Hi, we want a cordless tracked pool cleaning robot in the range. Our customers have family pools of up to 150 m² and are tired of floating power cables and of robots that only do the floor. This one has to scrub and vacuum floor, walls and waterline. We're a consumer brand without a factory, so a contract maker will build it, about 20,000 a year. It sits in the middle of the market: cost matters, but returns for leaks would hurt us more.

It should run two hours on a charge and travel at least 8 m a minute. We'll sell it with a 110 W pump rating and room for 4 litres of leaves and grit. It works down to 3 m, IP68, in chlorinated water, and then dries in full sun. If someone switches it on out of the water, it has to stop its motors by itself. Emptying it is a job for one person with wet hands and no tools.

For the shelf in the pool house, keep it within 480 mm long, 440 mm wide and 280 mm high over everything that sticks out, and under 12 kg dry. Owners will fish it out with the ordinary 32 mm pool pole, which is a little over 29 mm inside, so include whatever goes on the end of that. It comes up full of water, so reckon with a 170 N pull where it is lifted. How it's made and who supplies the bits is up to you and the maker.

---

## What the pool asks for

- **Depth.** 3 m of water is 29 kPa on every sealed wall and shaft.
- **Walls.** The machine must be nearly weightless in water, and something must press it on the tiles.
- **Energy.** Two hours from a pack of 176 Wh (25.2 V, 7 Ah) leaves 88 W on average, so the 110 W pump can't run flat out all the time.
- **Lifting.** 170 N at the handle, with the nose up.

## Where things go

| Question | Chosen | Alternative, and why it loses |
|---|---|---|
| Dirt and electronics | Basket behind, sealed box ahead of it | Stacked: floor at 26, basket 167, box with cover 110 makes 303 mm, over the 280 limit |
| Emptying | Lid on top, basket lifts out | Hatch below: a wet 10 kg machine must be turned over |
| Sealing | One box for pack, board and three motors | A pod for each: a gasket apiece and power cables in the water |
| Track motors | Behind the large wheels, through an idler gear | On the wheel axis: the roller axis is 33 mm away and its fins sweep 49 mm |
| Brush drive | Ring gear in each large wheel | A third gearmotor: 270 g, another pair of shaft seals, another bridge |
| Pressing on the wall | The pump's own jet | A thruster: a second wet motor on the same pack |

Water enters a 124 × 22 mm mouth in the floor, lifts a rubber flap and leaves its dirt in the basket. It passes a pleated liner and mesh, flows over the box and leaves upward through a grille.

## Holding the wall

I estimate 16.5 m³/h, or 4.6 l/s. The grille has about 1,390 mm² open, so the jet leaves at 3.3 m/s and pushes with 4.6 × 3.3 = 15 N. At a friction of 0.4 the tracks and the brush fins, which rub the same way, can hold 6 N together.

Six foam floats and two steel bars trim the machine to about 4 N in water. Drag at travel speed adds ½ × 1,000 × 0.166² × 0.09 = 1.2 N. With a jet straight out, 5.2 N would stand against 6 N, and 80 ml of nose out of the water would use up the difference. So the grille's seven bars lean 18 degrees towards the tail. I expect the jet to follow them by 15, so that it also lifts: 15 × (0.26 + 0.4 × 0.97) = 9.7 N. The spare 4.5 N carries 450 ml of nose out of the water. With the rollers' axis at the waterline about 900 ml would be out, by estimate, so they stop short of it. Foam for the missing 450 ml would take about all that the machine weighs in water. Whether foam, a stronger jet or a lighter nose makes it up has to be worked out, and the tail's hold on the wall has to be tested. At 30 degrees the push would meet the tiles ahead of the front wheels and lift the tail off. In reverse on the floor the tracks hold 0.4 × (14.5 + 4) = 7.4 N against 3.9 N from the jet and 1.2 N of drag, with the pump at full speed. At the 2,000 rpm it runs there, the jet pushes with 15 × 0.625² = 5.9 N, and the tracks hold 0.4 × (5.7 + 4) = 3.9 N against 1.5 N and 1.2 N.

The trim assumes 8.5 litres displaced and 8.9 kg. I rate the mass at 10.4 kg; a machine that really weighed that would need about 1.7 litres more foam. The first units must be weighed in water.

The weight acts towards the tail. At the foot of a wall the pump stops until the nose has risen 20 degrees.

## Tracks and rollers

Each gearmotor gives 0.55 N m at 108 rpm. The 17-30-85 tooth train reduces this 5:1; after losses in two wet meshes the wheel has 2.3 N m at 21.6 rpm. With 61 track teeth at 7.55 mm pitch, that is 9.9 m/min.

A 22-tooth gear inside the wheel's 66-tooth ring turns the roller three times as fast and the same way round, so it scrubs instead of rolling. At an estimated 0.4 N m the roller costs the wheel 1.2 N m. The remaining 1.1 N m gives 1.1 / 0.0733 = 15 N a track. Grip is the limit, not torque.

At the 6 N m peak the ring's teeth carry 6 / 0.0638 = 94 N. The wheels turn on plain bushes on 10 mm axles, held at the chassis and at the side cover. The wheels' webs run between the track's two rows of teeth and keep it on. There is no brake; gear drag has to hold the machine's 4 N, or 0.3 N m at the wheels, which is to be tested.

## Keeping water out

The box has 4 mm walls. A 3 mm cord in a 2.35 mm groove is squeezed by 22 per cent under 16 screws, and depth presses the cover down further. Each shaft leaves through two lip seals. One stepped bore takes the seals and the motor's spigot, so the shaft runs central in its lips.

Two of the box's feet sit in chassis collars, one round and one slotted by 1.2 mm, which takes up moulding scatter.

The pump motor carries its 53 mm propeller directly, with 0.8 to 1 mm of gap in the duct. It is rated at 0.27 N m against an estimated need of 0.22. It hangs on an aluminium plate whose tower stands in the pumped water and carries its heat away.

## Emptying and lifting

The lid opens 100 degrees on swan-neck arms and a sprung latch holds it shut. The basket has a wire bail.

The handle opening is 170 mm wide. As a simple beam its front rail sees 170 × 170 / 4 = 7,200 N mm. Two 3.4 mm walls, 16 mm apart and about 18 high, carry that at 7 MPa. Six screws pass the pull to the chassis, 28 N each if they share it evenly.

Flaps in the tail let the water out. A hook with a 29 mm shank fits the pole. Unlocked, it could slide out with the machine, so a 6 mm stainless tube pin goes through pole and shank. It carries 85 N at each wall of the pole, and its sprung bow closes round the pole and keeps it in.

## Materials and processes at 20,000 a year

This volume pays for moulds, so most pieces are moulded and carry their own bosses, seats and snaps.

| Pieces | Material | Process, and what it asks |
|---|---|---|
| Chassis, shell, fascia, lid, covers, caps | ASA, for sun | Injection moulding; draft, slides for side holes |
| Box and its cover | PBT-GF30 V0 | Injection moulding; ports tapped afterwards |
| Hinge arms, brackets, roller support | PBT-GF30 | Injection moulding |
| Wheels, idlers, roller gears, wheel bushes, latch | Acetal | Injection moulding; gates off the running faces |
| Pinions; gear bushes | PA6-GF30; HDPE | Injection moulding |
| Basket; propeller and duct | PP; PP-GF30 | Injection moulding |
| Panel window and back | PC | Injection moulding, welded together |
| Tracks | EPDM | Pressed as endless loops; the two tooth rows are staggered so that both leave the mould |
| Brush rings | TPE | Injection moulding |
| Gasket, drain flaps, button boot | Silicone | Pressed |
| Pump plate | A380 | Die casting, seal and motor bores reamed |
| Axles, electrodes | 316 | Cold heading |
| Motor angles, pack strap | Galvanised steel | Stamped and bent; they stay dry |
| Ballast; roller cores | 304 bar; PVC tube | Sawn; the bars are then drilled and tapped |
| Floats | Closed-cell foam | Expanded in a shut mould |

## Bought parts and cables

Motors, pack, ultrasonic sensors, seals, connectors, screws and the pole's pin are bought. Motor and pack leads stay inside the box. Four sealed sockets on its cover serve two sensors, the panel and the charger. They have 4, 6 and 3 pins, so kinds can't be confused. No cable crosses a moving joint. The button opens the motor switch without the controller.

## Building and repairing it

1. Build the box: gearmotors, seals, pack, then the cover with board and pump. Add propeller and duct.
2. Fit ballast, flaps, scraper, side and corner floats and guide rollers to the chassis. Lower the box in, screw it from below and add the front float.
3. Add rollers, axles, gears, wheels, tracks, covers and caps.
4. Drop in the basket, hold the finished top 110 mm up, plug in the cables and drive six screws from below.

For a new track, the top and basket come off, then three screws from inside and two axle screws under the caps. The caps' barbs are square, so a repair should count on new caps.

## Check against the brief

| Target | Verdict |
|---|---|
| Floor, walls, waterline | Waterline missed by the sum, the rest to be tested; grip and lift make 9.7 N against 5.2 N, and the difference carries 450 ml of the machine out of the water, where the waterline needs about 900 |
| Two hours, 150 m² | Missed at rated load, where 110 + 24 W empty the pack in 1.3 hours; met by the sum at mixed load. 2.6 Ah cells would give 65 W: at 2,400 rpm the pump takes about 110 × 0.75³ = 46 W, leaving 19 W for the rest, less than the two track motors' rated 24 W. So the pack has 3.5 Ah cells, dearer but no larger: 25.2 × 7 / 2 = 88 W. The controller gives the walls half an hour at 110 + 24 W and pumps at 2,000 rpm on the floor for the rest, with 27 + 24 W. That takes 72 W on average; pick-up at that speed is to be tested. The rollers brush 272 mm: 0.272 × 9.9 × 90 = 242 m² of floor before overlaps and turns, so a run in a 150 m² pool has to be tried |
| 8 m/min | Met at the motors' 24 V, with 9.9; at the pack's lowest 21 V at most 9.9 × 21 / 24 = 8.7, to be measured under load |
| 110 W pump | Met, the motor is bought at that rating |
| 4 litres | Missed: 3.9 in the bare basket, about 3.5 with liner and lid. Basket and top must rise 25 mm: 204 × 119 × 25 adds 0.6 litres. That makes only 4.1, so the volume must be checked with taper, liner and lid; 274 mm still fits the height, for a little more drag |
| 3 m, IP68 | To be tested, above all lip-seal life in gritty water |
| Chlorine, full sun | Not shown. ASA suits the sun, but chlorine attacks acetal and can pit 304 and bare A380: soak tests must settle these materials, and the pack's heat in the sun must be measured |
| Stops in air | To be tested; two electrodes sense water |
| Emptying by hand | Met, no tools: a 94 mm latch paddle, a lid that rests open past upright, and a bail |
| 480 × 440 × 280 mm | Met: 432 over the tracks, 396 over the hub caps, 249 to the charging cap's stud, or 274 with the taller basket |
| 12 kg | Met, rated 10.4 |
| 170 N lift | To be tested; 7 MPa in the rail, about 22 in the hook, whose bend stands 40 mm off the pull |
| 32 mm pole | Met for a pole with holes through both walls, 84 or 15 mm from its end: the 29 mm shank fits and has holes at both places, and the pin's bow is 39 mm wide inside, for the pole's 32. Poles from the shops have to be tried |
| Cost | Not costed; needs your target price and the maker's quotes |

Two weak spots remain. About a quarter of the flow leaks in past the mouth, by estimate, because the lid and basket have no seals. The gears run open in pool water, and the wheel's rings run acetal on acetal, so they will wear, faster with grit. Both stay open: the lid and basket need soft seals, and the idlers and roller gears a plastic unlike the wheels', proved in grit.

These changes, the taller basket and what the waterline still needs are not in the model yet, and must be before release.

design.py (build123d, millimetres) builds the pieces and their assembly, and ends with product, the parts list, where each made piece names the folder of its shop programs. Its other words: bodies: what moves as one, the first standing still; joins: how the copies of a body hold; joints: a tree, each at 0 in the pose drawn; stops: copies that meet at the end of a range; couples: gears, screws, belts and cables; rolls: how it runs on the floor; springs: their two ends; cables: drawn only; order: each copy with the way it comes from, and how far; show: about six seconds of the product at work; along: threaded on before the wire is fixed; beside: lies by the product; bends: pressed aside as the other moves; limbs: a latch, tab or flap that bends as part of its piece; yearly: how many are made in a year; spec: the ratings, loads, sizes and flows of such a product; drives: what moves each axis; tools: tool points with their payload. Part 1 of 3:

FILE: design.py
"""Cordless tracked pool cleaner: two track motors, one pump, two rollers, a 4 litre basket. x to the right, y forward, z up."""

from functools import cache
from math import acos, asin, atan, atan2, cos, degrees, hypot, pi, radians, sin, sqrt, tan

from build123d import *


DRAFT, SHUT_OFF = 0.6, 4  # of walls, and of mould steel that shuts on steel
WALL_ROUND, THIN_ROUND, RIB_ROUND = 2, 1.5, 1  # inside corners of thick walls, of thin walls, and at the roots of ribs and bosses
SIDES = (1, -1)

# Thread-forming screws: pilot hole, clearance hole, boss
PILOT_S, CLEAR_S, BOSS_S = 2.3, 3.2, 6.2  # ST 2.9
PILOT_M, CLEAR_M, BOSS_M = 2.8, 3.9, 7.2  # ST 3.5
PILOT_L, CLEAR_L, BOSS_L = 3.35, 4.6, 8.6  # ST 4.2

# Track
TOOTH_PITCH, TRACK_TEETH, BIG_TEETH, SMALL_TEETH = 7.55, 130, 61, 32
TRACK_X, TRACK_W, TOOTH_H, FREE_PITCH = 174, 40, 2.5, 7.5
CARCASS_IN, CARCASS_OUT, RIB_H, LUG_DISH = 2.8, 2, 2.5, 1.2
BIG_R, SMALL_R = (n * TOOTH_PITCH / (2 * pi) for n in (BIG_TEETH, SMALL_TEETH))
WHEELBASE = 310
for _ in range(4):  # the wheelbase at which the loop is taut
    RISE = 2 * atan((BIG_R - SMALL_R) / WHEELBASE)
    WHEELBASE = (TRACK_TEETH * TOOTH_PITCH - BIG_R * (pi + RISE) - SMALL_R * (pi - RISE)) / 2
BIG = (137.5, BIG_R + CARCASS_OUT + RIB_H)
SMALL = (BIG[0] - WHEELBASE, SMALL_R + CARCASS_OUT + RIB_H)
TILT = degrees(RISE) / 2  # of the line through both axles
SHORT = FREE_PITCH / TOOTH_PITCH  # the track is made short, and drawn as made; stretched onto the wheels it pulls with about 14 N


def polar(radius, angle, about=(0, 0)):
    return about[0] + radius * cos(radians(angle)), about[1] + radius * sin(radians(angle))


# Gears
MODULE, BACKLASH, GEAR_W = 1.5, 0.25, 8
PINION_TEETH, IDLER_TEETH, RING_TEETH, INNER_TEETH, ROLLER_TEETH = 17, 30, 85, 66, 22
TO_IDLER, TO_PINION, TO_ROLLER = 195, 155, 295
IDLER = polar(MODULE * (RING_TEETH + IDLER_TEETH) / 2, TO_IDLER, BIG)
PINION = polar(MODULE * (IDLER_TEETH + PINION_TEETH) / 2, TO_PINION, IDLER)
ROLLER = polar(MODULE * (INNER_TEETH - ROLLER_TEETH) / 2, TO_ROLLER, BIG)

# Running gear: levels measured outward from the plane x = SIDE
SIDE = 150
GEAR_AT, WEB_AT, WEB_T, RIM_END, HUB_START, HUB_END = -0.7, 8, 3, 35.5, 8.5, 30
TRACK_START, TRACK_END = (TRACK_X - SIDE + s * TRACK_W / 2 for s in (-1, 1))
GUIDE_ROW, TOOTH_ROW = (TRACK_START, WEB_AT - 0.5), (WEB_AT + WEB_T + 0.5, RIM_END - 0.5)  # the wheels' webs run between the track's two rows of teeth and keep it on
AXLE_D, AXLE_START, COLLAR_AT, COLLAR_T, AXLE_END = 10, -7.5, 5.5, 1.8, 31.3
BUSH_L, BUSH_FLANGE, BUSH_WALL, JOURNAL_D, PIN_D, IDLER_PIN_AT, IDLER_PIN_L = 6, 1, 1.5, 12, 6, -7, 45
GEAR_SEAT = GEAR_AT - 0.3 - BUSH_FLANGE
COVER_START, COVER_PANEL, COVER_CREST, COVER_WALL, COVER_EDGE, DISH_FLOOR, DISH_D = 37, 43, 45.5, 3.5, -CARCASS_IN - 1.6, 41, 99
COVER_POSTS, POST_SEAT, POST_END = [(-48, 64), (-48, 86), (-104, 64)], 10, 14
HUB_LEG_R, HUB_LEG_W, CAP_LEG_R, AXLE_CAP_D = 23, 8, 12.2, 29

# Rollers
ROLLER_R, DRUM_D, DRUM_WALL, FINS, FIN_T, RING_W, RINGS, ROLLER_START = 49.2, 62, 6, 12, 1.8, 34, 4, 5.5  # the fins sweep 1.3 past the tracks' sole, and bend on the floor with about 5 N in all
CORE_AF, SOCKET_AF, SPOKE_T, WELL_R = 15.4, 10.2, 4.5, 52

# Skin
WALL, THIN, TUB_WALL = 3.4, 2.5, 4
CROWN_R, CROWN_Y, CROWN_Z, SHOULDER_Z = 1400, 30, 229, 224
BELT_R, BELT_Y, BELT_Z, BEVEL, BEVEL_AT, REBATE_H = 2050, 230, 166.5, 15, 3.6, 2.5
SHELL_BASE, SHELL_LEAN, SHELL_REAR, SHELL_FRONT, SHELL_HALF, NOSE_R, SHELL_CORNER = 110, 5, -198, 207, (135.3, 148.3), 740, 33
SEAM_Y, SEAM_GAP, LID_DROP = -16, 1.8, 13
SPINE_HALF, SPINE_SPREAD, SPINE_LEAN, EAR_R = 73.7, 0.109, 38, 28.5
HANDLE_HALF, HANDLE_REAR, HANDLE_FRONT, HANDLE_CORNER, GRIP_Z, GRIP_T = 87.5, 140, 182, 18, 193, 3
PANEL_Y, KNOB_X, WINDOW, WINDOW_CORNER, BUTTON_D = 82, 68, (90, 44), 8, 26
PUMP_Y, GRILLE_AF, GRILLE_Z, BAR_PITCH, BAR_W, BAR_LEAN = 19, 52, 224.3, 6.4, 1.8, 18
VENT, FASCIA_VENTS, SHELL_VENT = (9, 2.2), [(68.5, 124.5), (68.5, 133.5)], (123, 166)
POCKET_HALF, POCKET_BACK, POCKET_BOTTOM = 48, -179, 153
SIDE_SENSOR, SIDE_SENSOR_X, FRONT_SENSOR_Z, SENSOR_D, SENSOR_BOSS = (102.5, 172), 146.2, 150, 16, 22
CAP_TURN, TETHER_TURN, TETHER_REACH, TETHER_W, TETHER_T = -13, 15, 47.5, 2.8, 1.5
TETHER_SLOT = (6.4, TETHER_T + 0.3)
TETHER_BARB = 0.8  # past both long edges of the slot
SOCKET_FLATS = 17  # on the charging socket's M20 shank; they take the cap's torque

# Chassis
TUB_HALF, TUB_REAR, TUB_FRONT, TUB_CORNER, FLOOR_Z = 147, -206, 195, 38, 22
FLOOR_TOP = FLOOR_Z + TUB_WALL
HEEL_Z, HEEL_LEAN, CHEEK_END = 61, 24, 169
BAY_HALF, BAY_BACK = 104, 124
INLET_Y, INLET, LIP_Z, SCRAPER_Y, SCRAPER = -75, (124, 22), 12, -97, (200, 20, 3)
DRAIN_X, DRAIN_W, DRAIN_ROOT, DRAIN_PEG_Z, DRAIN_PEGS = 58.5, 91, 47, 51, (-30, 0, 30)
WELLS = [(126, 76, 178), (121, -66, 162), (121, -130, 158)]  # x, y and top of the shell's screw wells
GUIDE_X, GUIDE_Y = 32, -126
BALLAST, BALLAST_YS, BALLAST_HOLE = (186, 20, 10), (-26, -171.5), 70  # a bar before and one behind the basket
SUPPORT_YS = (72, 87)

# Lid and latch
OPENING_HALF, OPENING_REAR, LEDGE_Y, LEDGE_GAP, RIB_X, BAFFLE_Y = 115.5, -174, -21, 0.4, 48.3, -152
HINGE, HINGE_X, LID_OPENS, NECK_R, NECK_W, NECK_T = (14, 211), 88, 100, 36.5, 9.5, 4.4
LEDGE_SPANS = [(1 - OPENING_HALF, -HINGE_X - 6), (6 - HINGE_X, HINGE_X - 6), (HINGE_X + 6, OPENING_HALF - 1)]
ARM_Z, ARM_YS, ARM_FOOT = 209.5, (-34, -54), 9
LATCH, LATCH_X, LATCH_OPENS, CATCH_Z, SHELF_HALF = (-180, 201), 28, 12, 186, 44.5
SPRING_Z, SPRING_SEAT_Y = 205.2, -170
PIVOT_REACH, PIVOT_SCREW, FORK_GAP, PIVOT_T = 12, 11, 10.4, 2.5

# Panel pod
POD_LEFT, POD_HALF, POD_TOP, POD_BOTTOM, WINDOW_Z, PANEL_BOARD_Z = -49, 24, 220, 206, 224.5, 211
WELD_RIDGE = 0.4  # the energy director on the back, drawn as moulded: it melts into the window's rim
POD_EARS = [(x, PANEL_Y + y) for x in (-36, KNOB_X) for y in (-30, 30)]
PANEL_BOARD, PANEL_HOLES, POD_CABLE = (-44, 84, 19), [(x, y) for x in (-39, 54) for y in (-14, 14)], 42
PAD_TOP, PAD_UNDER, BUTTON_TOP, BUTTON_TRAVEL = 228.7, 224.6, 232.5, 1.2
GRIP_SCREWS = [(s * x, y) for s in SIDES for x, y in ((45, 187.5), (45, 132))]
CUPS, CUP_Z = [(s * 56, 6) for s in SIDES], 216

# Sealed box
BOX_HALF, BOX_REAR, BOX_FRONT, BOX_CORNER, BOX_BOTTOM, BOX_TOP, BOX_WALL, BOX_FLANGE = 104, -13, 95, 14, 34, 140, 4, 12
BOX_FEET = [(s * 60, y) for s in SIDES for y in (1, 80)]
COLLAR_OUT, COLLAR_IN, FOOT_SLOT, FOOT_HOLE = 12, BOSS_M + 0.65, 1.2, 4.5  # the slot and the wide holes take up the scatter of both mouldings
RIM_SCREWS = [(x, y) for x in (-84, -42, 0, 42, 84) for y in (BOX_REAR - 7.5, BOX_FRONT + 7.5)] + [(s * (BOX_HALF + 7.5), y) for s in SIDES for y in (2, 44, 80)]
CORD_D, GROOVE_DEPTH = 3, 2.35
MOTOR_FACE, ANGLE_T, ANGLE_HOLES, SHELF_Z, SEAL_AT, SEAL_D, SEAL_W = 94.5, 1.5, (68, 22.5), 48, 103.5, 16, 5
SPIGOT_D, SPIGOT_L, SEAL_SEAT, SHAFT_D, SHAFT_L, CROSS_PIN, CROSS_PIN_X = 12, 8, 2 * SEAL_W + 0.5, 6, 32, (2.5, 12), 121.5
PACK, PACK_Y, PAD_T, STRAP_T, STRAP_X = (135, 38, 70), 69.5, 2, 1, 79
DOME_HALF, DOME_TOP, PUMP_FACE, PUMP_PLATE, PLATE_T = (46, 30.5), 175.5, 160, (78, 48), 4
TOWER_D, TOWER_DRAFT, PUMP_SPIGOT, GLAND_D, GLAND_H, TOWER_RING = 26.5, 2, 14, 30.4, 3.4, (26, 2.5)
PLATE_HOLES, PUMP_HOLES = [(x, y) for x in (-32, 32) for y in (-13, 13)], [polar(21, 45 + 90 * k) for k in range(4)]
PORTS, PORT_D, PORT_Z, ELECTRODES = [(s * 63, y) for s in SIDES for y in (4, 32)], 12, 148, [(s * 86, 18) for s in SIDES]
MAIN_BOARD, MAIN_Y, MAIN_Z, BOARD_T = (180, 41), 68.5, 131, 1.6
MAIN_HOLES = [(x, y) for x in (-85, 0, 85) for y in (-15.5, 15.5)]
DUCT_Z, DUCT_X, DUCT_BORE, IMPELLER_Z, IMPELLER_H, IMPELLER_D, BLADES = 187, 39, 55, 191, 15, 53, 5

# Basket
BASKET_HALF, BASKET_REAR, BASKET_FRONT, BASKET_TOP, BASKET_LEAN, BASKET_WALL, BASKET_CORNER = 108, -165, -34, 193, 2, 2.4, 16
BASKET_Y, BASKET_DEEP = (BASKET_REAR + BASKET_FRONT) / 2, (BASKET_FRONT - BASKET_REAR) / 2
MESH_Z, MESH_H, MESH_T, PLINTH_Z, LINER_TOP, LINER_RIM = 36, 136, 0.5, 50, 180, 7
BAIL_D, BAIL_HALF, BAIL_L, BAIL_END, BAIL_BEND, BAIL_Z = 4, 112, 69.5, 14, 6, 184
BAIL_LIES = degrees(asin((BASKET_TOP + BAIL_D / 2 - BAIL_Z) / BAIL_L))  # folded forward onto the flange
BASKET_GATE, GATE_WELL, GATE_SUNK = (0, INLET_Y - 35), 14, 1
FLAP_PEGS = [(x, INLET_Y + 19) for x in (-50, 0, 50)]


def slope(angle):
    return tan(radians(angle))


def poly(points, r=0):
    """A polygon; r rounds all corners, or a third number in a point rounds that one."""
    face = Face(Wire.make_polygon([(*p[:2], 0) for p in points]))
    for p in points:
        if radius := (p[2] if len(p) > 2 else r):
            face = face.fillet_2d(radius, [face.vertices().sort_by_distance((*p[:2], 0))[0]])
    return face


def rect(x0, x1, y0, y1, r=0):
    x0, x1, y0, y1 = min(x0, x1), max(x0, x1), min(y0, y1), max(y0, y1)
    return poly([(x0, y0), (x1, y0), (x1, y1), (x0, y1)], r)


def pad(w, l, r=0, at=(0, 0)):
    return rect(at[0] - w / 2, at[0] + w / 2, at[1] - l / 2, at[1] + l / 2, r)


def regular(sides, flats, at=(0, 0), turn=0):
    return poly([polar(flats / 2 / cos(pi / sides), turn + 360 * (k + 0.5) / sides, at) for k in range(sides)])


def block(face, z0, z1, draft=DRAFT, on=Plane.XY):
    """The outline at its full size on level z0, drawn to level z1 and narrowing by the draft."""
    face = face if face.normal_at().Z > 0 else -face
    way = (0, 0, abs(z1 - z0))
    solid = Solid.extrude_taper(face, way, draft) if draft else Solid.extrude(face, way)
    return on.location * Pos(0, 0, z0) * (solid if z1 > z0 else solid.mirror(Plane.XY))


def peg(d, z0, z1, at=(0, 0), draft=DRAFT, on=Plane.XY):
    """A round boss or hole of diameter d on level z0, narrowing by the draft to level z1."""
    h = abs(z1 - z0)
    base = Plane(on.from_local_coords((*at, z0)), on.x_dir, on.z_dir * (1 if z1 > z0 else -1))
    return Solid.make_cone(d / 2, d / 2 - h * slope(draft), h, base) if draft else Solid.make_cylinder(d / 2, h, base)


def bore(d, z0, z1, at=(0, 0), on=Plane.XY):
    return peg(d, z0, z1, at, 0, on)


def turned(profile, at=(0, 0), on=Plane.XY):
    """A solid of revolution from (radius, level) points."""
    return on.location * Pos(*at) * Solid.revolve(Plane.XZ.location * poly(profile), 360, Axis.Z)


def seat(d, z0, z1, at=(0, 0), on=Plane.XY, draft=0, lead=0.5):
    """A bore from its mouth at z0 to z1, with a lead-in chamfer."""
    way = 1 if z1 > z0 else -1
    return turned([(0, z0), (d / 2 + lead, z0), (d / 2, z0 + way * lead), (d / 2 - abs(z1 - z0) * slope(draft), z1), (0, z1)], at, on)


def pilot(d, z0, z1, at=(0, 0), on=Plane.XY):
    """A cored hole that has diameter d a little way in."""
    return seat(d + 0.1, z0, z1, at, on, DRAFT)


def cut(*solids):
    add(list(solids), mode=Mode.SUBTRACT)


def keep(solid):
    add(solid, mode=Mode.INTERSECT)


def both(*solids):
    """The solids and their mirror images across the middle plane."""
    return [*solids, *(s.mirror(Plane.YZ) for s in solids)]


def around(solid, count, first=0):
    return [Rot(0, 0, first + 360 * k / count) * solid for k in range(count)]


def snap_leg(r, root, catch, width, thick, barb=0.8):
    """A spring leg along z from its root down past the catch, its back at x = r, with a barb outward and a lead-in."""
    leg = block(rect(r - thick, r, -width / 2, width / 2), root, catch - 3, 0.5)
    hook = block(poly([(r - 0.6, catch), (r + barb, catch), (r + barb, catch - 0.6), (r - 0.6, catch - 2.9)]), 0.4 - width / 2, width / 2 - 0.4, 0, Plane.XZ)
    return leg + hook


ACROSS = Plane.YZ  # outlines in (y, z), levels in x
FLANK = Plane.YZ.offset(SIDE)
REARWARD = Plane.XZ  # outlines in (x, z), levels in -y


def crown_z(y):
    return CROWN_Z - CROWN_R + sqrt(CROWN_R**2 - (y - CROWN_Y) ** 2)


def shoulder_z(x, y, inset=0):
    return SHOULDER_Z - CROWN_R + sqrt((CROWN_R - inset) ** 2 - x**2 - (y - CROWN_Y) ** 2)


def under_arc(radius, y, top, inset):
    """All that lies under an arc along the robot, moved in by inset."""
    ends = [(at, top - radius + sqrt((radius - inset) ** 2 - (at - y) ** 2)) for at in (-350, 0, 330)]
    arc = Edge.make_three_point_arc(*ends)
    rest = Wire.make_polygon([ends[2], (330, -60), (-350, -60), ends[0]], close=False)
    return block(Face(Wire([arc, *rest.edges()])), -260, 260, 0, ACROSS)


def under_belt(inset=0):
    return under_arc(BELT_R, BELT_Y, BELT_Z, inset)


@cache
def under_shoulder(inset=0):
    """All that lies under the spherical top of the shell, moved in by inset."""
    lying = Plane((0, CROWN_Y, SHOULDER_Z - CROWN_R), (0, 0, -1), (1, 0, 0))
    return block(rect(-260, 260, -320, 320), 40, 300, 0) & Solid.make_sphere(CROWN_R - inset, lying)


def bowed(rear, halves, front, radius, corner):
    """A plan with a straight rear edge, straight sides and a bowed front."""
    nose = front - radius + sqrt(radius**2 - halves[1] ** 2)
    sides = Wire.make_polygon([(-halves[1], nose), (-halves[0], rear), (halves[0], rear), (halves[1], nose)], close=False)
    face = Face(Wire([*sides.edges(), Edge.make_three_point_arc((halves[1], nose), (0, front), (-halves[1], nose))]))
    return face.fillet_2d(corner, face.vertices())


@cache
def shell_wall(inset=0):
    plan = bowed(SHELL_REAR + inset, [h - inset for h in SHELL_HALF], SHELL_FRONT - inset, NOSE_R - inset, SHELL_CORNER - inset)
    return block(plan, SHELL_BASE, CROWN_Z + 6, SHELL_LEAN)


def handle_hole(grow, z0, z1, draft):
    """The handle's opening, grown by grow on level z0 and narrowing to level z1."""
    rims = []
    for z, g in ((z0, grow), (z1, grow - abs(z1 - z0) * slope(draft))):
        rims.append(Pos(0, 0, z) * bowed(HANDLE_REAR - g, [HANDLE_HALF + g] * 2, HANDLE_FRONT + g, NOSE_R + g, HANDLE_CORNER + g).outer_wire())
    return Solid.make_loft(rims, ruled=True)


def tub_plan(inset=0):
    return rect(inset - TUB_HALF, TUB_HALF - inset, TUB_REAR + inset, TUB_FRONT - inset, TUB_CORNER - inset)


@cache
def spine(inset=0):
    """The raised, tapering band along the top, with an ear at the cap and at the button."""
    lean, back = slope(SPINE_LEAN), inset / cos(radians(SPINE_LEAN))
    sections = []
    for y in range(-210, 211, 60):
        half, top = SPINE_HALF + SPINE_SPREAD * y - back, crown_z(y)
        corners = [(s * (half - h * lean), y, top + h) for s, h in ((-1, -15), (1, -15), (1, 2), (-1, 2))]
        sections.append(Wire.make_polygon(corners))
    tilted = Plane((KNOB_X, PANEL_Y, crown_z(PANEL_Y)), (1, 0, 0), (0, PANEL_Y - CROWN_Y, CROWN_R))
    ear = peg(2 * (EAR_R - back + 14 * lean), -14, 1.5, draft=SPINE_LEAN, on=tilted.rotated((0, 0, 180)))
    crowned = []
    for solid in (Solid.make_loft(sections), ear):
        with BuildPart() as part:
            add(solid)
            keep(under_arc(CROWN_R, CROWN_Y, CROWN_Z, inset))
            if not inset:
                fillet([e for e in edges_at(part.part, lambda x, y: crown_z(y)) if abs((e @ 0.5).X) > 10], 2.5)
        crowned.append(part.part)
    with BuildPart() as band:
        add([crowned[0], *both(crowned[1])])
    return band.part


def behind_seam(shift):
    """All that lies behind the lid's seam; it leans back as it goes down, for draft."""
    return block(rect(-200, 200, -300, SEAM_Y + shift), CROWN_Z + 3, 150)


def pocket(grow=0):
    """The finger pocket under the latch."""
    scoop = Plane((0, -194.5, POCKET_BOTTOM), (1, 0, 0), (0, -cos(radians(35)), -sin(radians(35))))
    walls = block(rect(-POCKET_HALF - grow - 0.6, POCKET_HALF + grow + 0.6, -230, POCKET_BACK + grow + 0.3, 3 + grow), 215, 140)
    return walls & bore(2 * (190 + grow), -90, 60, (0, 190), scoop)


def edges_at(part, height, within=0.01):
    return [e for e in part.edges() if all(abs((e @ t).Z - height((e @ t).X, (e @ t).Y)) < within for t in (0, 0.5, 1))]


def round_corners(piece, radius, where=lambda p: True):
    """Rounds the sharp inside corners whose middles lie at such places."""
    sides = {}
    for face in piece.faces():
        for edge in face.edges():
            if where(edge @ 0.5):
                sides.setdefault(edge, []).append((face.normal_at(edge @ 0.5), edge % 0.5))
    fillet([edge for edge, s in sides.items() if len(s) == 2 and s[0][0].cross(s[1][0]).dot(s[0][1]) < -0.5], radius)


def belt_z(y, inset=0):
    return BELT_Z - BELT_R + sqrt((BELT_R - inset) ** 2 - (y - BELT_Y) ** 2)


@cache
def hood(inset=0):
    """The leaning walls under the spherical top, with a small round between them."""
    with BuildPart() as body:
        add(shell_wall(inset))
        keep(under_shoulder(inset))
        if not inset:
            fillet(edges_at(body.part, shoulder_z), 1.8)
    return body.part


@cache
def shell_body(inset=0):
    """The shell as one solid, moved in by inset: hood, the bevel down to the chassis, the lid's recess, pocket and handle opening."""
    top = inset - BEVEL_AT - BEVEL
    with BuildPart() as skirt:
        add(block(tub_plan(inset + 0.3), SHELL_BASE - 2, BELT_Z + 25))
        keep(under_belt(top))
        chamfer(edges_at(skirt.part, lambda x, y: belt_z(y, top)), BEVEL - 0.6 * inset)
        fillet([e for e in skirt.edges() if all(abs((e @ t).Z - belt_z((e @ t).Y, -BEVEL_AT)) < 5 for t in (0, 0.5, 1))], 7 - inset)
    with BuildPart() as body:
        add(hood(inset))
        cut(behind_seam(SEAM_GAP / 2 + inset) - under_shoulder(LID_DROP + inset))
        add(skirt.part)
        cut(pocket(inset), handle_hole(inset - 2, CROWN_Z, GRIP_Z - 25, 1))
    return body.part


def rebate(inset=0):
    """The step inside the shell's rim, which takes the lip of the chassis.."""
    return block(tub_plan(2.05 + inset), SHELL_BASE, GRIP_Z + 5)


def front_arch():
    """The cut-out of the shell under the handle."""
    return block(rect(-BAY_HALF - 5, BAY_HALF + 5, BAY_BACK - 4, 260), SHELL_BASE - 10, GRIP_Z)


def catch_windows():
    return both(block(pad(13, 6, 0.5, (LATCH_X, CATCH_Z - 3)), -POCKET_BACK + 0.5, -POCKET_BACK - WALL - 1, 0, REARWARD))


def side_sensor_bore():
    return seat(SENSOR_D, SIDE_SENSOR_X, 131, SIDE_SENSOR, ACROSS)


def cup_hollows():
    return [peg(BOSS_S + 1.2, CROWN_Z, CUP_Z, c) for c in CUPS]


def ledges(front):
    """Strips under the lid's front edge, between and beside the hinge arms.."""
    return [block(rect(*span, LEDGE_Y, front), 200, CROWN_Z, 0) for span in LEDGE_SPANS]


def slot(at):
    return pad(*VENT, VENT[1] / 2 - 0.1, at)


@cache
def make_top_shell():
    with BuildPart() as shell:
        add(shell_body())
        cut(shell_body(WALL))
        round_corners(shell, THIN_ROUND, lambda p: abs(p.Y - SEAM_Y - SEAM_GAP / 2 - WALL) < 0.5 or any(abs(p.Z - shoulder_z(p.X, p.Y, WALL + drop)) < 0.02 for drop in (0, LID_DROP)))
        cut(under_belt(), rebate() & under_belt(-REBATE_H), front_arch())
        # opening for the basket, and the ledge and windows for the latch
        cut(block(poly([(-OPENING_HALF, OPENING_REAR, 10), (OPENING_HALF, OPENING_REAR, 10), (OPENING_HALF, SEAM_Y + 0.3), (-OPENING_HALF, SEAM_Y + 0.3)]), 213, 188, 0))
        cut(block(rect(-45, 45, -184, -170), 213, CATCH_Z + 4))
        cut(*catch_windows())
        # a shelf up to the basket's flange and a ledge under the seam limit what the pump draws past the inlet
        add(block(rect(-SHELF_HALF, SHELF_HALF, POCKET_BACK + 2, BASKET_REAR - 6.1), CATCH_Z + 4, CATCH_Z + 1.2, 0))
        cut(*(strip & under_shoulder(2 * THIN) for strip in ledges(SEAM_Y + SEAM_GAP / 2)))
        add([strip & under_shoulder(THIN + LEDGE_GAP) - under_shoulder(2 * THIN + LEDGE_GAP) for strip in ledges(SEAM_Y + 2)])
        # boss of the side sensor
        add(peg(SENSOR_BOSS, 133, SIDE_SENSOR_X, SIDE_SENSOR, on=ACROSS) - shell_wall(WALL - 0.5))
        cut(side_sensor_bore())
        # bosses for the chassis screws and the hinges, cups for the fascia
        for x, y, z in WELLS:
            top = shoulder_z(x, y, 1.5 if y > SEAM_Y else LID_DROP + 1.5)
            add(both(peg(BOSS_L + 0.4, top, z, (x, y))))
            cut(*both(pilot(PILOT_L, z, top - 1.5, (x, y))))
        for x in (HINGE_X - PIVOT_SCREW, HINGE_X + PIVOT_SCREW):
            at = (x, HINGE[0] + PIVOT_REACH)
            add(both(peg(BOSS_S, shoulder_z(*at, 1.5), HINGE[1], at), block(pad(2, 18, 0, at), shoulder_z(*at, 1.6), HINGE[1])))
            cut(*both(pilot(PILOT_S, HINGE[1], HINGE[1] + 7.6, at)))
        add([peg(BOSS_S + 5.6, shoulder_z(*c, 1.5), CUP_Z - THIN, c) for c in CUPS])
        cut(*cup_hollows(), *(bore(CLEAR_S, CUP_Z - 5, CUP_Z, c) for c in CUPS))
        # openings under the fascia
        with BuildSketch(Plane.XY.offset(208)):
            with Locations((0, PANEL_Y)):
                SlotCenterToCenter(2 * KNOB_X, 2 * POD_HALF + 3)
            with Locations(*POD_EARS):
                RectangleRounded(10, 12, 3)
            add(regular(8, GRILLE_AF + 10, (0, PUMP_Y)))
            with Locations(*GRIP_SCREWS):
                Circle(BOSS_M / 2 + 0.4)
            with Locations(*((s * FASCIA_VENTS[0][0], 127) for s in SIDES)):
                Circle(6)
        extrude(amount=20, mode=Mode.SUBTRACT)
        cut(*both(block(slot(SHELL_VENT), 216, 205, 0)))
    return shell.part


@cache
def fascia_body(inset=0):
    with BuildPart() as body:
        add(spine(inset))
        keep(shell_wall(inset))
        cut(handle_hole(inset + 0.4, CROWN_Z, 205, 4))
        if not inset:
            fillet([e for e in edges_at(body.part, lambda x, y: crown_z(y)) if all(HANDLE_REAR - 1 < (e @ t).Y < HANDLE_FRONT + 1 for t in (0, 0.5, 1))], 1.8)
    return body.part


def window_plan(grow=0):
    (w, l), c = (v / 2 + grow for v in WINDOW), WINDOW_CORNER + 0.6 * grow
    return poly([(x, PANEL_Y + y) for x, y in ((w - c, -l), (w, c - l), (w, l - c), (w - c, l), (c - w, l), (-w, l - c), (-w, c - l), (c - w, -l))])


def grille_recess():
    return block(regular(8, GRILLE_AF + 7, (0, PUMP_Y)), GRILLE_Z + 5.5, GRILLE_Z, 32)


def grille_bars():
    """They lean towards the tail as they rise, and turn the jet that way."""
    opening = block(regular(8, GRILLE_AF - 2, (0, PUMP_Y)), GRILLE_Z - 4, GRILLE_Z + 4, 0)
    half, bars = BAR_W / 2 / cos(radians(BAR_LEAN)), []
    for k in range(-3, 4):
        y = PUMP_Y + k * BAR_PITCH
        corners = [(y - h * slope(BAR_LEAN) + s * half, GRILLE_Z + h) for h, s in ((-2.9, -1), (-2.9, 1), (3, 1), (3, -1))]
        bars.append(block(poly(corners), -30, 30, 0, ACROSS) & opening)
    return bars


def under_crown(p):
    return abs(p.Z - crown_z(p.Y) + THIN) < 0.1


@cache
def make_fascia():
    with BuildPart() as fascia:
        add(fascia_body())
        # shallow webs close the notches where the handle's collar runs into the flanks
        webs = both(block(rect(HANDLE_HALF - 8, 110, HANDLE_REAR + 7, HANDLE_FRONT - 12), CROWN_Z, 200, 0) - under_arc(CROWN_R, CROWN_Y, CROWN_Z, THIN + 1.5))
        cut(fascia_body(THIN) - webs)
        cut(under_shoulder(), block(rect(-200, 200, -300, SEAM_Y + SEAM_GAP / 2), CROWN_Z + 1, 150, 0))
        # end wall, and a ledge under the lid's raised middle
        add(fascia_body(1) & block(rect(-100, 100, SEAM_Y + SEAM_GAP / 2, SEAM_Y + 2.5), 200, CROWN_Z, 0) - under_shoulder())
        round_corners(fascia, RIB_ROUND, under_crown)
        add(spine(THIN + LEDGE_GAP) & block(rect(-100, 100, LEDGE_Y, SEAM_Y + 2), 200, CROWN_Z, 0) - under_shoulder())
        # outlet grille: seven leaning bars in a sunk octagon
        add(block(regular(8, GRILLE_AF + 9, (0, PUMP_Y)), CROWN_Z - 1.5, GRILLE_Z - 3))
        cut(grille_recess())
        cut(block(regular(8, GRILLE_AF - 2.4, (0, PUMP_Y)), GRILLE_Z - 4, GRILLE_Z + 1, 0))
        add(grille_bars())
        # window with its skirt
        add(block(window_plan(2), CROWN_Z - 2.5, WINDOW_Z - 1.5))
        cut(block(window_plan(0.2), CROWN_Z + 1, WINDOW_Z - 3, 1))
        # seats of the charging socket and the button; the ring clamps the boot
        socket, button = (-KNOB_X, PANEL_Y), (KNOB_X, PANEL_Y)
        add([peg(30, PAD_TOP - 2, PAD_TOP, socket), peg(30, PAD_TOP - 2, PAD_UNDER, socket), peg(34.4, PAD_TOP - 2, POD_TOP + 1.2, button)])
        add(block(pad(1.8, 56, 0, button), PAD_TOP - 2, POD_TOP + 1.8))
        cut(peg(20.5, PAD_TOP, PAD_UNDER, socket) & block(pad(SOCKET_FLATS + 0.4, 30, 0, socket), PAD_TOP, PAD_UNDER))
        cut(peg(BUTTON_D + 0.8, CROWN_Z, PAD_UNDER, button), peg(30.2, POD_TOP, PAD_UNDER, button))
        cut(*both(*(block(slot(v), CROWN_Z, 219, 0) for v in FASCIA_VENTS)))
        cut(Location(socket, TETHER_TURN) * block(pad(*TETHER_SLOT, 0.5, (1.6, TETHER_REACH)), CROWN_Z, 219, 0))
        round_corners(fascia, 0.8, lambda p: under_crown(p) and SEAM_Y + 3 < p.Y < HANDLE_REAR - 10)
        # screw bosses
        for places, boss, hole, end in ((GRIP_SCREWS, BOSS_M, PILOT_M, GRIP_Z), (POD_EARS, BOSS_S, PILOT_S, POD_BOTTOM + THIN), (CUPS, BOSS_S, PILOT_S, CUP_Z)):
            add([peg(boss, crown_z(y) - 1.2, end, (x, y)) for x, y in places])
            cut(*(pilot(hole, end, crown_z(y) - THIN, (x, y)) for x, y in places))
    return fascia.part


@cache
def make_handle_grip():
    with BuildPart() as grip:
        add(block(rect(-BAY_HALF - 3.8, BAY_HALF + 3.8, BAY_BACK - 3, 230), GRIP_Z, GRIP_Z - GRIP_T, 0))
        keep(block(bowed(0, [140, 140], 199.6, NOSE_R, 10), GRIP_Z + 1, GRIP_Z - 5, 8))
        cut(handle_hole(-1.4, GRIP_Z - GRIP_T, GRIP_Z, 20))
        cut(*(bore(CLEAR_M, GRIP_Z - GRIP_T, GRIP_Z, p) for p in GRIP_SCREWS))
    return grip.part


@cache
def lid_body(inset=0):
    with BuildPart() as body:
        add([hood(inset), spine(inset) & shell_wall(inset)])
    return body.part


def latch_notch():
    return block(rect(-POCKET_HALF, POCKET_HALF, -215, -184), 180, 209.55)


LATCH_SCREWS = [(s * LATCH_X + d * PIVOT_SCREW, LATCH[0] + PIVOT_REACH) for s in SIDES for d in SIDES]
ARM_SCREWS = [(s * HINGE_X, y) for s in SIDES for y in ARM_YS]


@cache
def make_filter_lid():
    with BuildPart() as lid:
        add(lid_body())
        cut(lid_body(THIN))
        keep(block(rect(-200, 200, -300, SEAM_Y - SEAM_GAP / 2), 180, CROWN_Z + 3, 0))
        round_corners(lid, THIN_ROUND, lambda p: under_crown(p) or any(abs(p.Z - shoulder_z(p.X, p.Y, inset)) < 0.02 for inset in (0, THIN)))
        cut(lid_body(1.6) & block(rect(-100, 100, SEAM_Y - SEAM_GAP / 2 - 0.7, 0), 180, CROWN_Z, 0))  # relief for the swing
        # two ribs hold the basket and its lid down, and with a cross rib they wall the latch off from the suction
        skin = under_arc(CROWN_R, CROWN_Y, CROWN_Z, 1.2)
        add(both(block(rect(RIB_X, RIB_X + 1.9, -200, -50), CROWN_Z, BASKET_TOP + 2.5, 0.5) & skin & shell_wall(THIN - 0.5)))
        add(block(rect(-RIB_X - 1, RIB_X + 1, BAFFLE_Y - 1.9, BAFFLE_Y), CROWN_Z, BASKET_TOP + 2.5, 0.5) & skin)
        round_corners(lid, RIB_ROUND, lambda p: under_crown(p) and p.Y < -45 and abs(p.X) < RIB_X + 3)
        over_opening = block(rect(-RIB_X - 5, RIB_X + 5, OPENING_REAR + 3, -40), BASKET_TOP, CROWN_Z, 0)
        cut(under_shoulder(LID_DROP - 0.3) - over_opening, latch_notch())
        # two more ribs on the ends of the basket's lid, ribbed bosses for the arms, bosses for the latch, and the spring's seat
        add(both(block(rect(HINGE_X - 1, HINGE_X + 1, BASKET_Y - 30, BASKET_Y + 30), CROWN_Z, BASKET_TOP + 2.5, 0.5) & under_shoulder(1.2)))
        add(both(block(rect(HINGE_X - 0.9, HINGE_X + 0.9, -90, ARM_YS[0]), CROWN_Z, ARM_Z, 0.5) & under_shoulder(1.2)))
        add([peg(BOSS_S, shoulder_z(*p, 1.2), ARM_Z, p) for p in ARM_SCREWS])
        round_corners(lid, RIB_ROUND, lambda p: p.Y < -25 and abs(abs(p.X) - HINGE_X) < 5 and abs(p.Z - shoulder_z(p.X, p.Y, THIN)) < 0.02)
        add([peg(BOSS_S, crown_z(y) - 1.2, LATCH[1], (x, y)) for x, y in LATCH_SCREWS])
        add([block(rect(x - 0.9, x + 0.9, y, BAFFLE_Y - 1), CROWN_Z, LATCH[1] + 0.5, 0.5) & skin for x, y in (*LATCH_SCREWS, (0, SPRING_SEAT_Y + 1))])
        cut(*(pilot(PILOT_S, ARM_Z, ARM_Z + 7.5, p) for p in ARM_SCREWS), *(pilot(PILOT_S, LATCH[1], crown_z(y) - THIN, (x, y)) for x, y in LATCH_SCREWS))
        top = crown_z(SPRING_SEAT_Y) - 1.4
        add(block(rect(-4.6, 4.6, SPRING_SEAT_Y - 0.1, SPRING_SEAT_Y + 1.9), top, SPRING_Z - 4))
        add(both(block(rect(2.8, 4.5, SPRING_SEAT_Y - 5, SPRING_SEAT_Y + 1), top - 0.4, SPRING_Z - 3)))
    return lid.part


def heel_y(z):
    return TUB_REAR + 1.2 + (HEEL_Z - z) * slope(HEEL_LEAN)


def tub_prism(inset=0):
    return block(tub_plan(inset), GRIP_Z - GRIP_T - 0.2 + (inset > 0), FLOOR_Z + inset)


def roller_well(grow=0):
    """The arch over the rollers, open below and in front."""
    r, (y, z) = WELL_R + grow, ROLLER
    a, b = polar(r, 177, ROLLER), polar(r, 91, ROLLER)
    rest = Wire.make_polygon([b, (260, b[1] + (260 - b[0]) * slope(1)), (260, 0), (a[0] - a[1] * slope(3), 0), a], close=False)
    return block(Face(Wire([Edge.make_three_point_arc(a, polar(r, 135, ROLLER), b), *rest.edges()])), -160, 160, 0, ACROSS)


def bay(grow=0):
    """The open bay under the handle."""
    return block(rect(-BAY_HALF - 0.9 - grow, BAY_HALF + 0.9 + grow, BAY_BACK - grow, 270, 8 + grow), 60, GRIP_Z + 5)


@cache
def tub_body(inset=0):
    """The chassis as one solid, moved in by inset."""
    shift = inset / cos(radians(HEEL_LEAN))
    with BuildPart() as body:
        add(tub_prism(inset))
        cut(block(poly([(heel_y(90) + shift, 90), (-240, 90), (-240, 0), (heel_y(0) + shift, 0)]), -160, 160, 0, ACROSS))
        fillet(body.edges().group_by(Axis.Z)[0], 7 - inset)
        if inset:
            cut(roller_well(inset), bay(inset))
        else:
            between_cheeks = block(rect(4.5 - TUB_HALF, TUB_HALF - 4.5, 50, 300), 10, 120, 0.5)
            nose = block(poly([(CHEEK_END - 22, 0), (CHEEK_END - 1, 36), (CHEEK_END + 1, 120), (280, 120), (280, 0)]), -170, 170, 0, ACROSS)
            cut(roller_well() & (between_cheeks + nose), bay())
    return body.part


@cache
def flank_holes():
    """Bores in the right flank: axles, bushes, the idler's pin and the side cover's screws."""
    holes = [seat(AXLE_D - 0.1, COLLAR_AT, -12, p, FLANK) for p in (BIG, SMALL)]
    holes += [seat(JOURNAL_D + 2 * BUSH_WALL, GEAR_SEAT, -9.5, p, FLANK) for p in (PINION, ROLLER)]
    holes += [seat(PIN_D + 0.1, GEAR_AT - 0.3, IDLER_PIN_AT - 0.05, IDLER, FLANK)]
    return holes + [turned([(0, POST_END), (3.9, POST_END), (3.8, POST_SEAT), (CLEAR_M / 2 + 0.2, POST_SEAT), (CLEAR_M / 2, -9.5), (0, -9.5)], p, FLANK) for p in COVER_POSTS]


def drain_holes():
    windows = [block(pad(24, 12, 2, (DRAIN_X + d, 39)), 205, 183, on=REARWARD) for d in (-28, 0, 28)]
    return both(*windows, *(bore(3.2, 205, 190, (DRAIN_X + d, DRAIN_PEG_Z), REARWARD) for d in DRAIN_PEGS))


def front_sensor_bore():
    return seat(SENSOR_D, -BAY_BACK - 7, -BAY_BACK + 4, (0, FRONT_SENSOR_Z), REARWARD)


def well_hollows():
    return both(*(peg(11.6 + 2 * (z - FLOOR_Z) * slope(DRAFT), FLOOR_Z - 1, z - 3, (x, y)) for x, y, z in WELLS))


def inlet_passage():
    return block(pad(INLET[0] + 0.8, INLET[1] + 0.8, 4, (0, INLET_Y)), LIP_Z - 1, PLINTH_Z)


def plinth_plan(grow=0):
    return rect(-72 - grow, 72 + grow, INLET_Y - 17 - grow, INLET_Y + 24 + grow, 6 + grow)


def plinth(grow=0):
    """The raised floor of the basket round the inlet; it takes the chassis' chimney."""
    return block(plinth_plan(grow), FLOOR_TOP - 1, PLINTH_Z - BASKET_WALL + grow, 1)


def flank_inside(z):
    return TUB_HALF - TUB_WALL - (GRIP_Z - GRIP_T + 0.8 - z) * slope(DRAFT)


def oblong(d, at):
    """A round of diameter d, drawn out across the robot for the sealed box's left foot."""
    with BuildSketch(mode=Mode.PRIVATE) as outline:
        with Locations(at):
            SlotCenterToCenter(FOOT_SLOT, d)
    return outline.face()


GUIDE_SCREWS = [(s * GUIDE_X + d * PIVOT_SCREW, GUIDE_Y + PIVOT_REACH) for s in SIDES for d in SIDES]
BALLAST_SCREWS = [(s * BALLAST_HOLE, y) for y in BALLAST_YS for s in SIDES]


@cache
def make_chassis():
    with BuildPart() as tub:
        add(tub_body())
        cut(tub_body(TUB_WALL))
        round_corners(tub, THIN_ROUND, lambda p: p.Y > 0)
        # the lip inside the shell; the walls of the bay go on up to the grip
        above = block(rect(-200, 200, -260, 260), 100, 220, 0)
        cut(above - under_belt(0.3 - REBATE_H) - bay(TUB_WALL + 0.2), above - under_belt() - rebate(0.25))
        cut(bore(SENSOR_BOSS + 0.4, 139, 160, SIDE_SENSOR, ACROSS))
        # bosses on the flanks
        bosses = [peg(17.6, -5.5, COLLAR_AT, BIG, on=FLANK), peg(17.7, -12, COLLAR_AT, SMALL, on=FLANK) - tub_prism(TUB_WALL - 0.5), peg(13, -5.5, GEAR_AT - 0.3, IDLER, on=FLANK)]
        bosses += [peg(22, -5.5, GEAR_SEAT, p, on=FLANK) for p in (PINION, ROLLER)] + [peg(10.8, -5.5, POST_END, p, on=FLANK) for p in COVER_POSTS]
        bosses += [block(Location(BIG, way) * rect(7, reach, -1.3, 1.3), -5.5, COLLAR_AT - 0.5, on=FLANK) for way, reach in ((0, 26), (65, 40), (120, 40), (175, 40), (230, 40))]
        add(both(*bosses))
        round_corners(tub, RIB_ROUND, lambda p: TUB_HALF - 2 < abs(p.X) < TUB_HALF and SMALL[0] + 20 < p.Y and p.Z < SHELL_BASE + 15 and hypot(p.Y - ROLLER[0], p.Z - ROLLER[1]) > 15)
        cut(*both(*flank_holes()))
        add(peg(22.5, -BAY_BACK + 1, -BAY_BACK - 7, (0, FRONT_SENSOR_Z), on=REARWARD))
        cut(front_sensor_bore(), *drain_holes())
        # screw wells tied to the walls
        add(both(*(peg(16 + 2 * (z - FLOOR_Z) * slope(DRAFT), FLOOR_Z + 1, z, (x, y)) for x, y, z in WELLS)))
        add(both(*(block(rect(x + 4, TUB_HALF - 2, y - 1.45, y + 1.45), FLOOR_Z + 2, 100, 0.5) & tub_body(TUB_WALL / 2) for x, y, z in WELLS)))
        round_corners(tub, RIB_ROUND, lambda p: p.Z < 99 and any(abs(p.Y - y) < 11 and x - 11 < abs(p.X) < TUB_HALF - TUB_WALL for x, y, z in WELLS))
        cut(*well_hollows(), *both(*(bore(CLEAR_L, z - 4, z, (x, y)) for x, y, z in WELLS)))
        # suction mouth with its lip and chimney, the scraper's slot, and bosses for guide rollers and roller support
        mouth = pad(INLET[0] + 6.4, INLET[1] + 6.4, 6.8, (0, INLET_Y))
        add([block(mouth, FLOOR_Z + 1, LIP_Z), block(mouth, FLOOR_Z + 1, PLINTH_Z - BASKET_WALL - 0.5)])
        add(block(pad(SCRAPER[0] + 4.4, 7.2, 1, (0, SCRAPER_Y)), FLOOR_Z + 0.5, LIP_Z + 2))
        round_corners(tub, RIB_ROUND, lambda p: abs(p.X) < SCRAPER[0] / 2 + 5 and SCRAPER_Y - 5 < p.Y < INLET_Y + INLET[1])
        cut(block(pad(SCRAPER[0] - 0.3, SCRAPER[2] - 0.3, 0, (0, SCRAPER_Y)), LIP_Z + 2, FLOOR_Z))
        # ribs on the chimney that centre the basket
        ribs = [rect(INLET[0] / 2 + 2, 75, INLET_Y - 1.2, INLET_Y + 1.2), rect(38.8, 41.2, INLET_Y + INLET[1] / 2 + 2, INLET_Y + 30), rect(38.8, 41.2, INLET_Y - 20, INLET_Y - INLET[1] / 2 - 2)]
        lead_in = block(plinth_plan(12), PLINTH_Z - 23, PLINTH_Z - 5, 40)
        add(both(*(block(rib, FLOOR_TOP - 1, PLINTH_Z - 5) & plinth(-0.3) & (lead_in + block(plinth_plan(12), FLOOR_Z, PLINTH_Z - 23, 0)) for rib in ribs)))
        add([peg(BOSS_S + 0.2, FLOOR_Z + 1, LIP_Z, p) for p in GUIDE_SCREWS] + [peg(BOSS_M + 0.2, FLOOR_Z + 1, BOX_BOTTOM - 0.5, (0, y)) for y in SUPPORT_YS])
        cut(inlet_passage(), *(pilot(PILOT_S, LIP_Z, FLOOR_Z, p) for p in GUIDE_SCREWS), *(pilot(PILOT_M, FLOOR_Z, BOX_BOTTOM, (0, y)) for y in SUPPORT_YS))
        # the two feet next to its shafts locate the sealed box: the right one in a round collar, the left one in a slotted one
        fixed, sliding = BOX_FEET[::2]
        add(peg(COLLAR_OUT, FLOOR_TOP - 1, FLOOR_TOP + 3, fixed) - seat(COLLAR_IN, FLOOR_TOP + 3, FLOOR_TOP, fixed, draft=DRAFT))
        add(block(oblong(COLLAR_OUT, sliding), FLOOR_TOP - 1, FLOOR_TOP + 3))
        cut(block(oblong(COLLAR_IN, sliding), FLOOR_TOP + 3, FLOOR_TOP), block(oblong(COLLAR_IN + 1, sliding), FLOOR_TOP + 3, FLOOR_TOP + 2, 45))
        cut(bore(CLEAR_M, FLOOR_Z, FLOOR_TOP, fixed), block(oblong(CLEAR_M, sliding), FLOOR_Z, FLOOR_TOP, 0), *(bore(FOOT_HOLE, FLOOR_Z, FLOOR_TOP, p) for p in BOX_FEET[1::2]))
        cut(*(bore(4.5, FLOOR_Z, FLOOR_TOP, p) for p in BALLAST_SCREWS))
        cut(peg(GATE_WELL, FLOOR_TOP, FLOOR_TOP - GATE_SUNK, BASKET_GATE, 60))  # a pocket for the stub of the basket's sprue
    return tub.part


# Running gear. Round pieces lie about z, with their levels measured outward from the flank.


def spur(teeth, tip=1, root=1.25, thinner=BACKLASH / 2):
    """Involute teeth at 20 degrees, one of them on +x."""
    pitch = MODULE * teeth / 2
    base, top, foot = pitch * cos(radians(20)), pitch + tip * MODULE, pitch - root * MODULE
    involute = lambda r: sqrt((r / base) ** 2 - 1) - acos(base / r)
    half = lambda r: degrees((pi * MODULE / 2 - thinner) / (2 * pitch) + involute(pitch) - involute(max(r, base)))
    start, step, edges = max(base, foot), 360 / teeth, []
    for k in range(teeth):
        for s in SIDES:
            edges.append(Edge.make_three_point_arc(*(polar(r, k * step + s * half(r)) for r in (start, (start + top) / 2, top))))
            if start > foot:
                edges.append(Edge.make_line(*(polar(r, k * step + s * half(r)) for r in (foot, start))))
        edges.append(Edge.make_line(*(polar(top, k * step + s * half(top)) for s in SIDES)))
        edges.append(Edge.make_line(polar(foot, k * step + half(foot)), polar(foot, (k + 1) * step - half(foot))))
    return Face(Wire(edges))


def sprocket(teeth, radius):
    """The outline that takes the track's teeth, with a gap on +x."""
    top, step = radius - CARCASS_IN, 360 / teeth
    floor = top - TOOTH_H - 0.3
    rim = ((top, -2.5), (floor, -1.55), (floor, 1.55), (top, 2.5))
    return poly([polar(r, k * step + degrees(w / r)) for k in range(teeth) for r, w in rim])


def loop(offset, size=1):
    """The track's pitch line at that size, moved outward by offset, about the large wheel's axis."""
    big, small, centre, top = size * BIG_R + offset, size * SMALL_R + offset, (-size * WHEELBASE, size * (SMALL_R - BIG_R)), 90 + degrees(RISE)
    front = [polar(big, a) for a in (-90, 0, top)]
    rear = [polar(small, a, centre) for a in (top, 180, 270)]
    return Face(Wire([Edge.make_three_point_arc(*front), Edge.make_line(front[2], rear[0]), Edge.make_three_point_arc(*rear), Edge.make_line(rear[2], front[0])]))


def layers(steps, size=1):
    """A solid through loops, each given by its offset and level."""
    return Solid.make_loft([Pos(0, 0, z) * loop(offset, size).outer_wire() for offset, z in steps], ruled=True)


def on_track(tooth, out, along):
    """A point of the free track: outward from its pitch line and along it from that tooth. Tooth 0 lies in front, on the line through both axles."""
    s = (BIG_R * radians(TILT) + tooth * TOOTH_PITCH + along) % (TRACK_TEETH * TOOTH_PITCH)
    top, centre = 90 + degrees(RISE), (-WHEELBASE, SMALL_R - BIG_R)
    for length, radius, about, first in ((BIG_R * radians(top), BIG_R, (0, 0), 0), (WHEELBASE, 0, polar(BIG_R, top), top), (SMALL_R * (pi - RISE), SMALL_R, centre, top), (WHEELBASE, 0, (-WHEELBASE, -BIG_R), 270), (BIG_R * pi, BIG_R, (0, 0), 270)):
        if s <= length:
            angle = first + (degrees(s / radius) if radius else 0)
            x, y = polar(radius, angle, about) if radius else polar(s, angle + 90, about)
            return polar(out, angle, (SHORT * x, SHORT * y))
        s -= length


SOLE, TOOTH_TIP = CARCASS_OUT + RIB_H, -CARCASS_IN - TOOTH_H
LUG = [(CARCASS_OUT - 0.4, 6.8), (SOLE, 5.8), (SOLE, 4.6), (SOLE - LUG_DISH, 2.6)]
TOOTH, GUIDE_TOOTH = [(0.5 - CARCASS_IN, 2.1), (TOOTH_TIP, 1.1)], [(0.5 - CARCASS_IN, 1.6), (TOOTH_TIP, 1.1)]

def track_outline(tooth, half):
    return poly([on_track(tooth, out, s * along) for s in SIDES for out, along in half[::s]])


@cache
def make_track():
    """Wide lugs with dished tops and rounded ends outside. Inside, the guide teeth at the edge stand between the driving teeth, so that both leave the mould."""
    ends = [(CARCASS_OUT + 0.4, 0), (SOLE - 0.6, 0.9), (SOLE + 0.2, 3)]
    with BuildPart() as track:
        with BuildSketch(Plane.XY.offset(TRACK_START)):
            add(loop(CARCASS_OUT, SHORT))
            add([track_outline(k, LUG) for k in range(0, TRACK_TEETH, 2)])
            add(loop(-CARCASS_IN, SHORT), mode=Mode.SUBTRACT)
        extrude(amount=TRACK_W)
        keep(layers([(out, TRACK_START + z) for out, z in ends] + [(out, TRACK_END - z) for out, z in ends[::-1]], SHORT))
        add([block(track_outline(k + step, half), *row, 0) for k in range(TRACK_TEETH) for step, half, row in ((0, TOOTH, TOOTH_ROW), (0.5, GUIDE_TOOTH, GUIDE_ROW))], clean=False)
    return track.part


def hub_bore():
    """A bush seat at each end of a wheel's hub, with a shoulder behind it."""
    r, deep = AXLE_D / 2 + BUSH_WALL, BUSH_L + 0.2
    a, b = HUB_START, HUB_END
    return turned([(0, a), (r + 0.5, a), (r, a + 0.5), (r, a + deep), (r - 0.6, a + deep), (r - 0.5, b - deep), (r, b - deep), (r, b - 0.5), (r + 0.5, b), (0, b)])


HAT_R = 27


@cache
def make_large_wheel():
    web_end, rim, bend = WEB_AT + WEB_T, BIG_R - CARCASS_IN, WEB_T + THIN_ROUND
    rib_end = HUB_END - bend - 0.5
    with BuildPart() as wheel:
        # web, which guides the track, with a raised middle that carries the hub
        add(turned([(HAT_R - 3, WEB_AT, bend), (rim - 0.05, WEB_AT), (rim - 0.05, web_end), (HAT_R, web_end), (HAT_R - 0.4, HUB_END, bend), (0, HUB_END), (0, HUB_END - WEB_T), (HAT_R - 3.4, HUB_END - WEB_T)]))
        add(peg(19.4, HUB_END - 1, HUB_START))
        add(block(sprocket(BIG_TEETH, BIG_R), web_end, RIM_END, 0.55) - peg(2 * (rim - 5.9), RIM_END, web_end))
        add(around(block(rect(HAT_R - 1.5, rim - 4.8, -1.3, 1.3), web_end, rib_end), 12, 15))
        round_corners(wheel, THIN_ROUND, lambda p: hypot(p.X, p.Y) < rim - 5 and abs(p.Z - rib_end) > 0.1)
        # ring gears: the outer for the idler, the inner for the roller
        with BuildSketch():
            add(spur(RING_TEETH))
        extrude(amount=WEB_AT)
        cut(peg(MODULE * RING_TEETH - 8.6, 0, WEB_AT))
        add(peg(MODULE * INNER_TEETH + 8.8, WEB_AT, 0) - block(spur(INNER_TEETH, 1.25, 0.9, -BACKLASH / 2), 0, WEB_AT, 0))
        round_corners(wheel, RIB_ROUND, lambda p: p.Z < web_end and MODULE * INNER_TEETH + 6 < 2 * hypot(p.X, p.Y) < MODULE * RING_TEETH - 6)
        cut(hub_bore())
    return wheel.part


@cache
def make_small_wheel():
    web_end, rim = WEB_AT + WEB_T, SMALL_R - CARCASS_IN
    with BuildPart() as wheel:
        add(bore(2 * (rim - 0.1), HUB_START, web_end))
        add(peg(19.4, web_end, HUB_END))
        add(block(sprocket(SMALL_TEETH, SMALL_R), web_end, RIM_END, 0.55) - peg(2 * (rim - 5.9), RIM_END, web_end))
        add(around(block(rect(8.4, rim - 4.8, -1.2, 1.2), web_end, HUB_END - 4), 6))
        round_corners(wheel, THIN_ROUND, lambda p: hypot(p.X, p.Y) < rim - 5 and p.Z < HUB_END - 5)
        cut(hub_bore())
    return wheel.part


def bush(d, draft=0):
    """Flanged plain bush."""
    r, out, taper = d / 2 + 0.15, d / 2 + BUSH_WALL + 0.045, BUSH_L * slope(draft)
    with BuildPart() as piece:
        add(turned([(r, -BUSH_L), (out - 0.4, -BUSH_L), (out - taper, 0.5 - BUSH_L), (out, 0), (out + 2, 0), (out + 2, BUSH_FLANGE), (r + 0.4, BUSH_FLANGE), (r + 1.1 * taper, BUSH_FLANGE - 0.4)]))
    return piece.part


def make_wheel_bush():
    return bush(AXLE_D)


def make_gear_bush():
    return bush(JOURNAL_D, 0.55)


AXLE_TAP = 12


def axle_profile():
    r, top = AXLE_D / 2, COLLAR_AT + COLLAR_T
    return [(0, AXLE_START), (r - 0.6, AXLE_START), (r, AXLE_START + 0.6), (r, COLLAR_AT), (r + 3, COLLAR_AT), (r + 3, top), (r, top), (r, AXLE_END - 0.5), (r - 0.5, AXLE_END), (0, AXLE_END)]


def make_axle():
    with BuildPart() as axle:  # the short end is knurled; M5 in the long one
        add(turned(axle_profile()))
        cut(turned([(0, AXLE_END), (2.5, AXLE_END), (2.5, AXLE_END - AXLE_TAP), (2.1, AXLE_END - AXLE_TAP), (2.1, AXLE_END - AXLE_TAP - 3), (0, AXLE_END - AXLE_TAP - 4.25)]))
    return axle.part


def d_shape(d, flat):
    """A round with a flat on +x, flat across it."""
    return Face(Wire.make_circle(d / 2)) & rect(-d, flat - d / 2, -d, d)


GEAR_END, PINION_START, SHAFT_END = GEAR_AT + GEAR_W, -34.5, MOTOR_FACE + SHAFT_L - SIDE


def make_pinion():
    """The slot in its shank takes the cross pin of the motor's shaft, with 9 MPa at rated torque and 24 at the peak.."""
    with BuildPart() as pinion:
        add(block(spur(PINION_TEETH), GEAR_AT, GEAR_END, 0))
        add(peg(JOURNAL_D + 0.05, GEAR_AT, PINION_START, draft=0.55))
        cut(peg(7, GEAR_END, SHAFT_END + 1), seat(SHAFT_D + 0.35, PINION_START, SHAFT_END + 1, draft=DRAFT))
        cut(block(pad(CROSS_PIN[0] + 0.45, 16), PINION_START, CROSS_PIN_X - SIDE + 2.5), block(pad(CROSS_PIN[0] + 1.5, 18), PINION_START, PINION_START + 1.5, 30))
        cut(peg(16.4, GEAR_END, GEAR_AT + 3))
    return pinion.part


IDLER_END = 11


def make_idler_gear():
    rim = MODULE * IDLER_TEETH / 2 - 4.6
    with BuildPart() as gear:
        add(block(spur(IDLER_TEETH), GEAR_AT, GEAR_END, 0))
        cut(peg(2 * rim, GEAR_END, GEAR_AT + 3))
        add(peg(12.2, GEAR_AT + 3, IDLER_END))
        add(around(block(rect(5, rim + 0.5, -1, 1), GEAR_AT + 3, GEAR_END - 1), 6))
        cut(*(seat(PIN_D + 0.35, end, IDLER_END / 2, draft=DRAFT) for end in (IDLER_END, GEAR_AT)))
    return gear.part


def make_roller_gear():
    with BuildPart() as gear:
        add(block(spur(ROLLER_TEETH), GEAR_AT, GEAR_END, 0))
        add([bore(JOURNAL_D, GEAR_AT, GEAR_SEAT - BUSH_L - 0.5), block(regular(6, SOCKET_AF - 0.1), GEAR_SEAT - BUSH_L - 0.5, -30, 0.55)])
        cut(peg(MODULE * ROLLER_TEETH - 9.4, GEAR_END, GEAR_AT + 3), peg(6, GEAR_AT + 3, -30))
    return gear.part
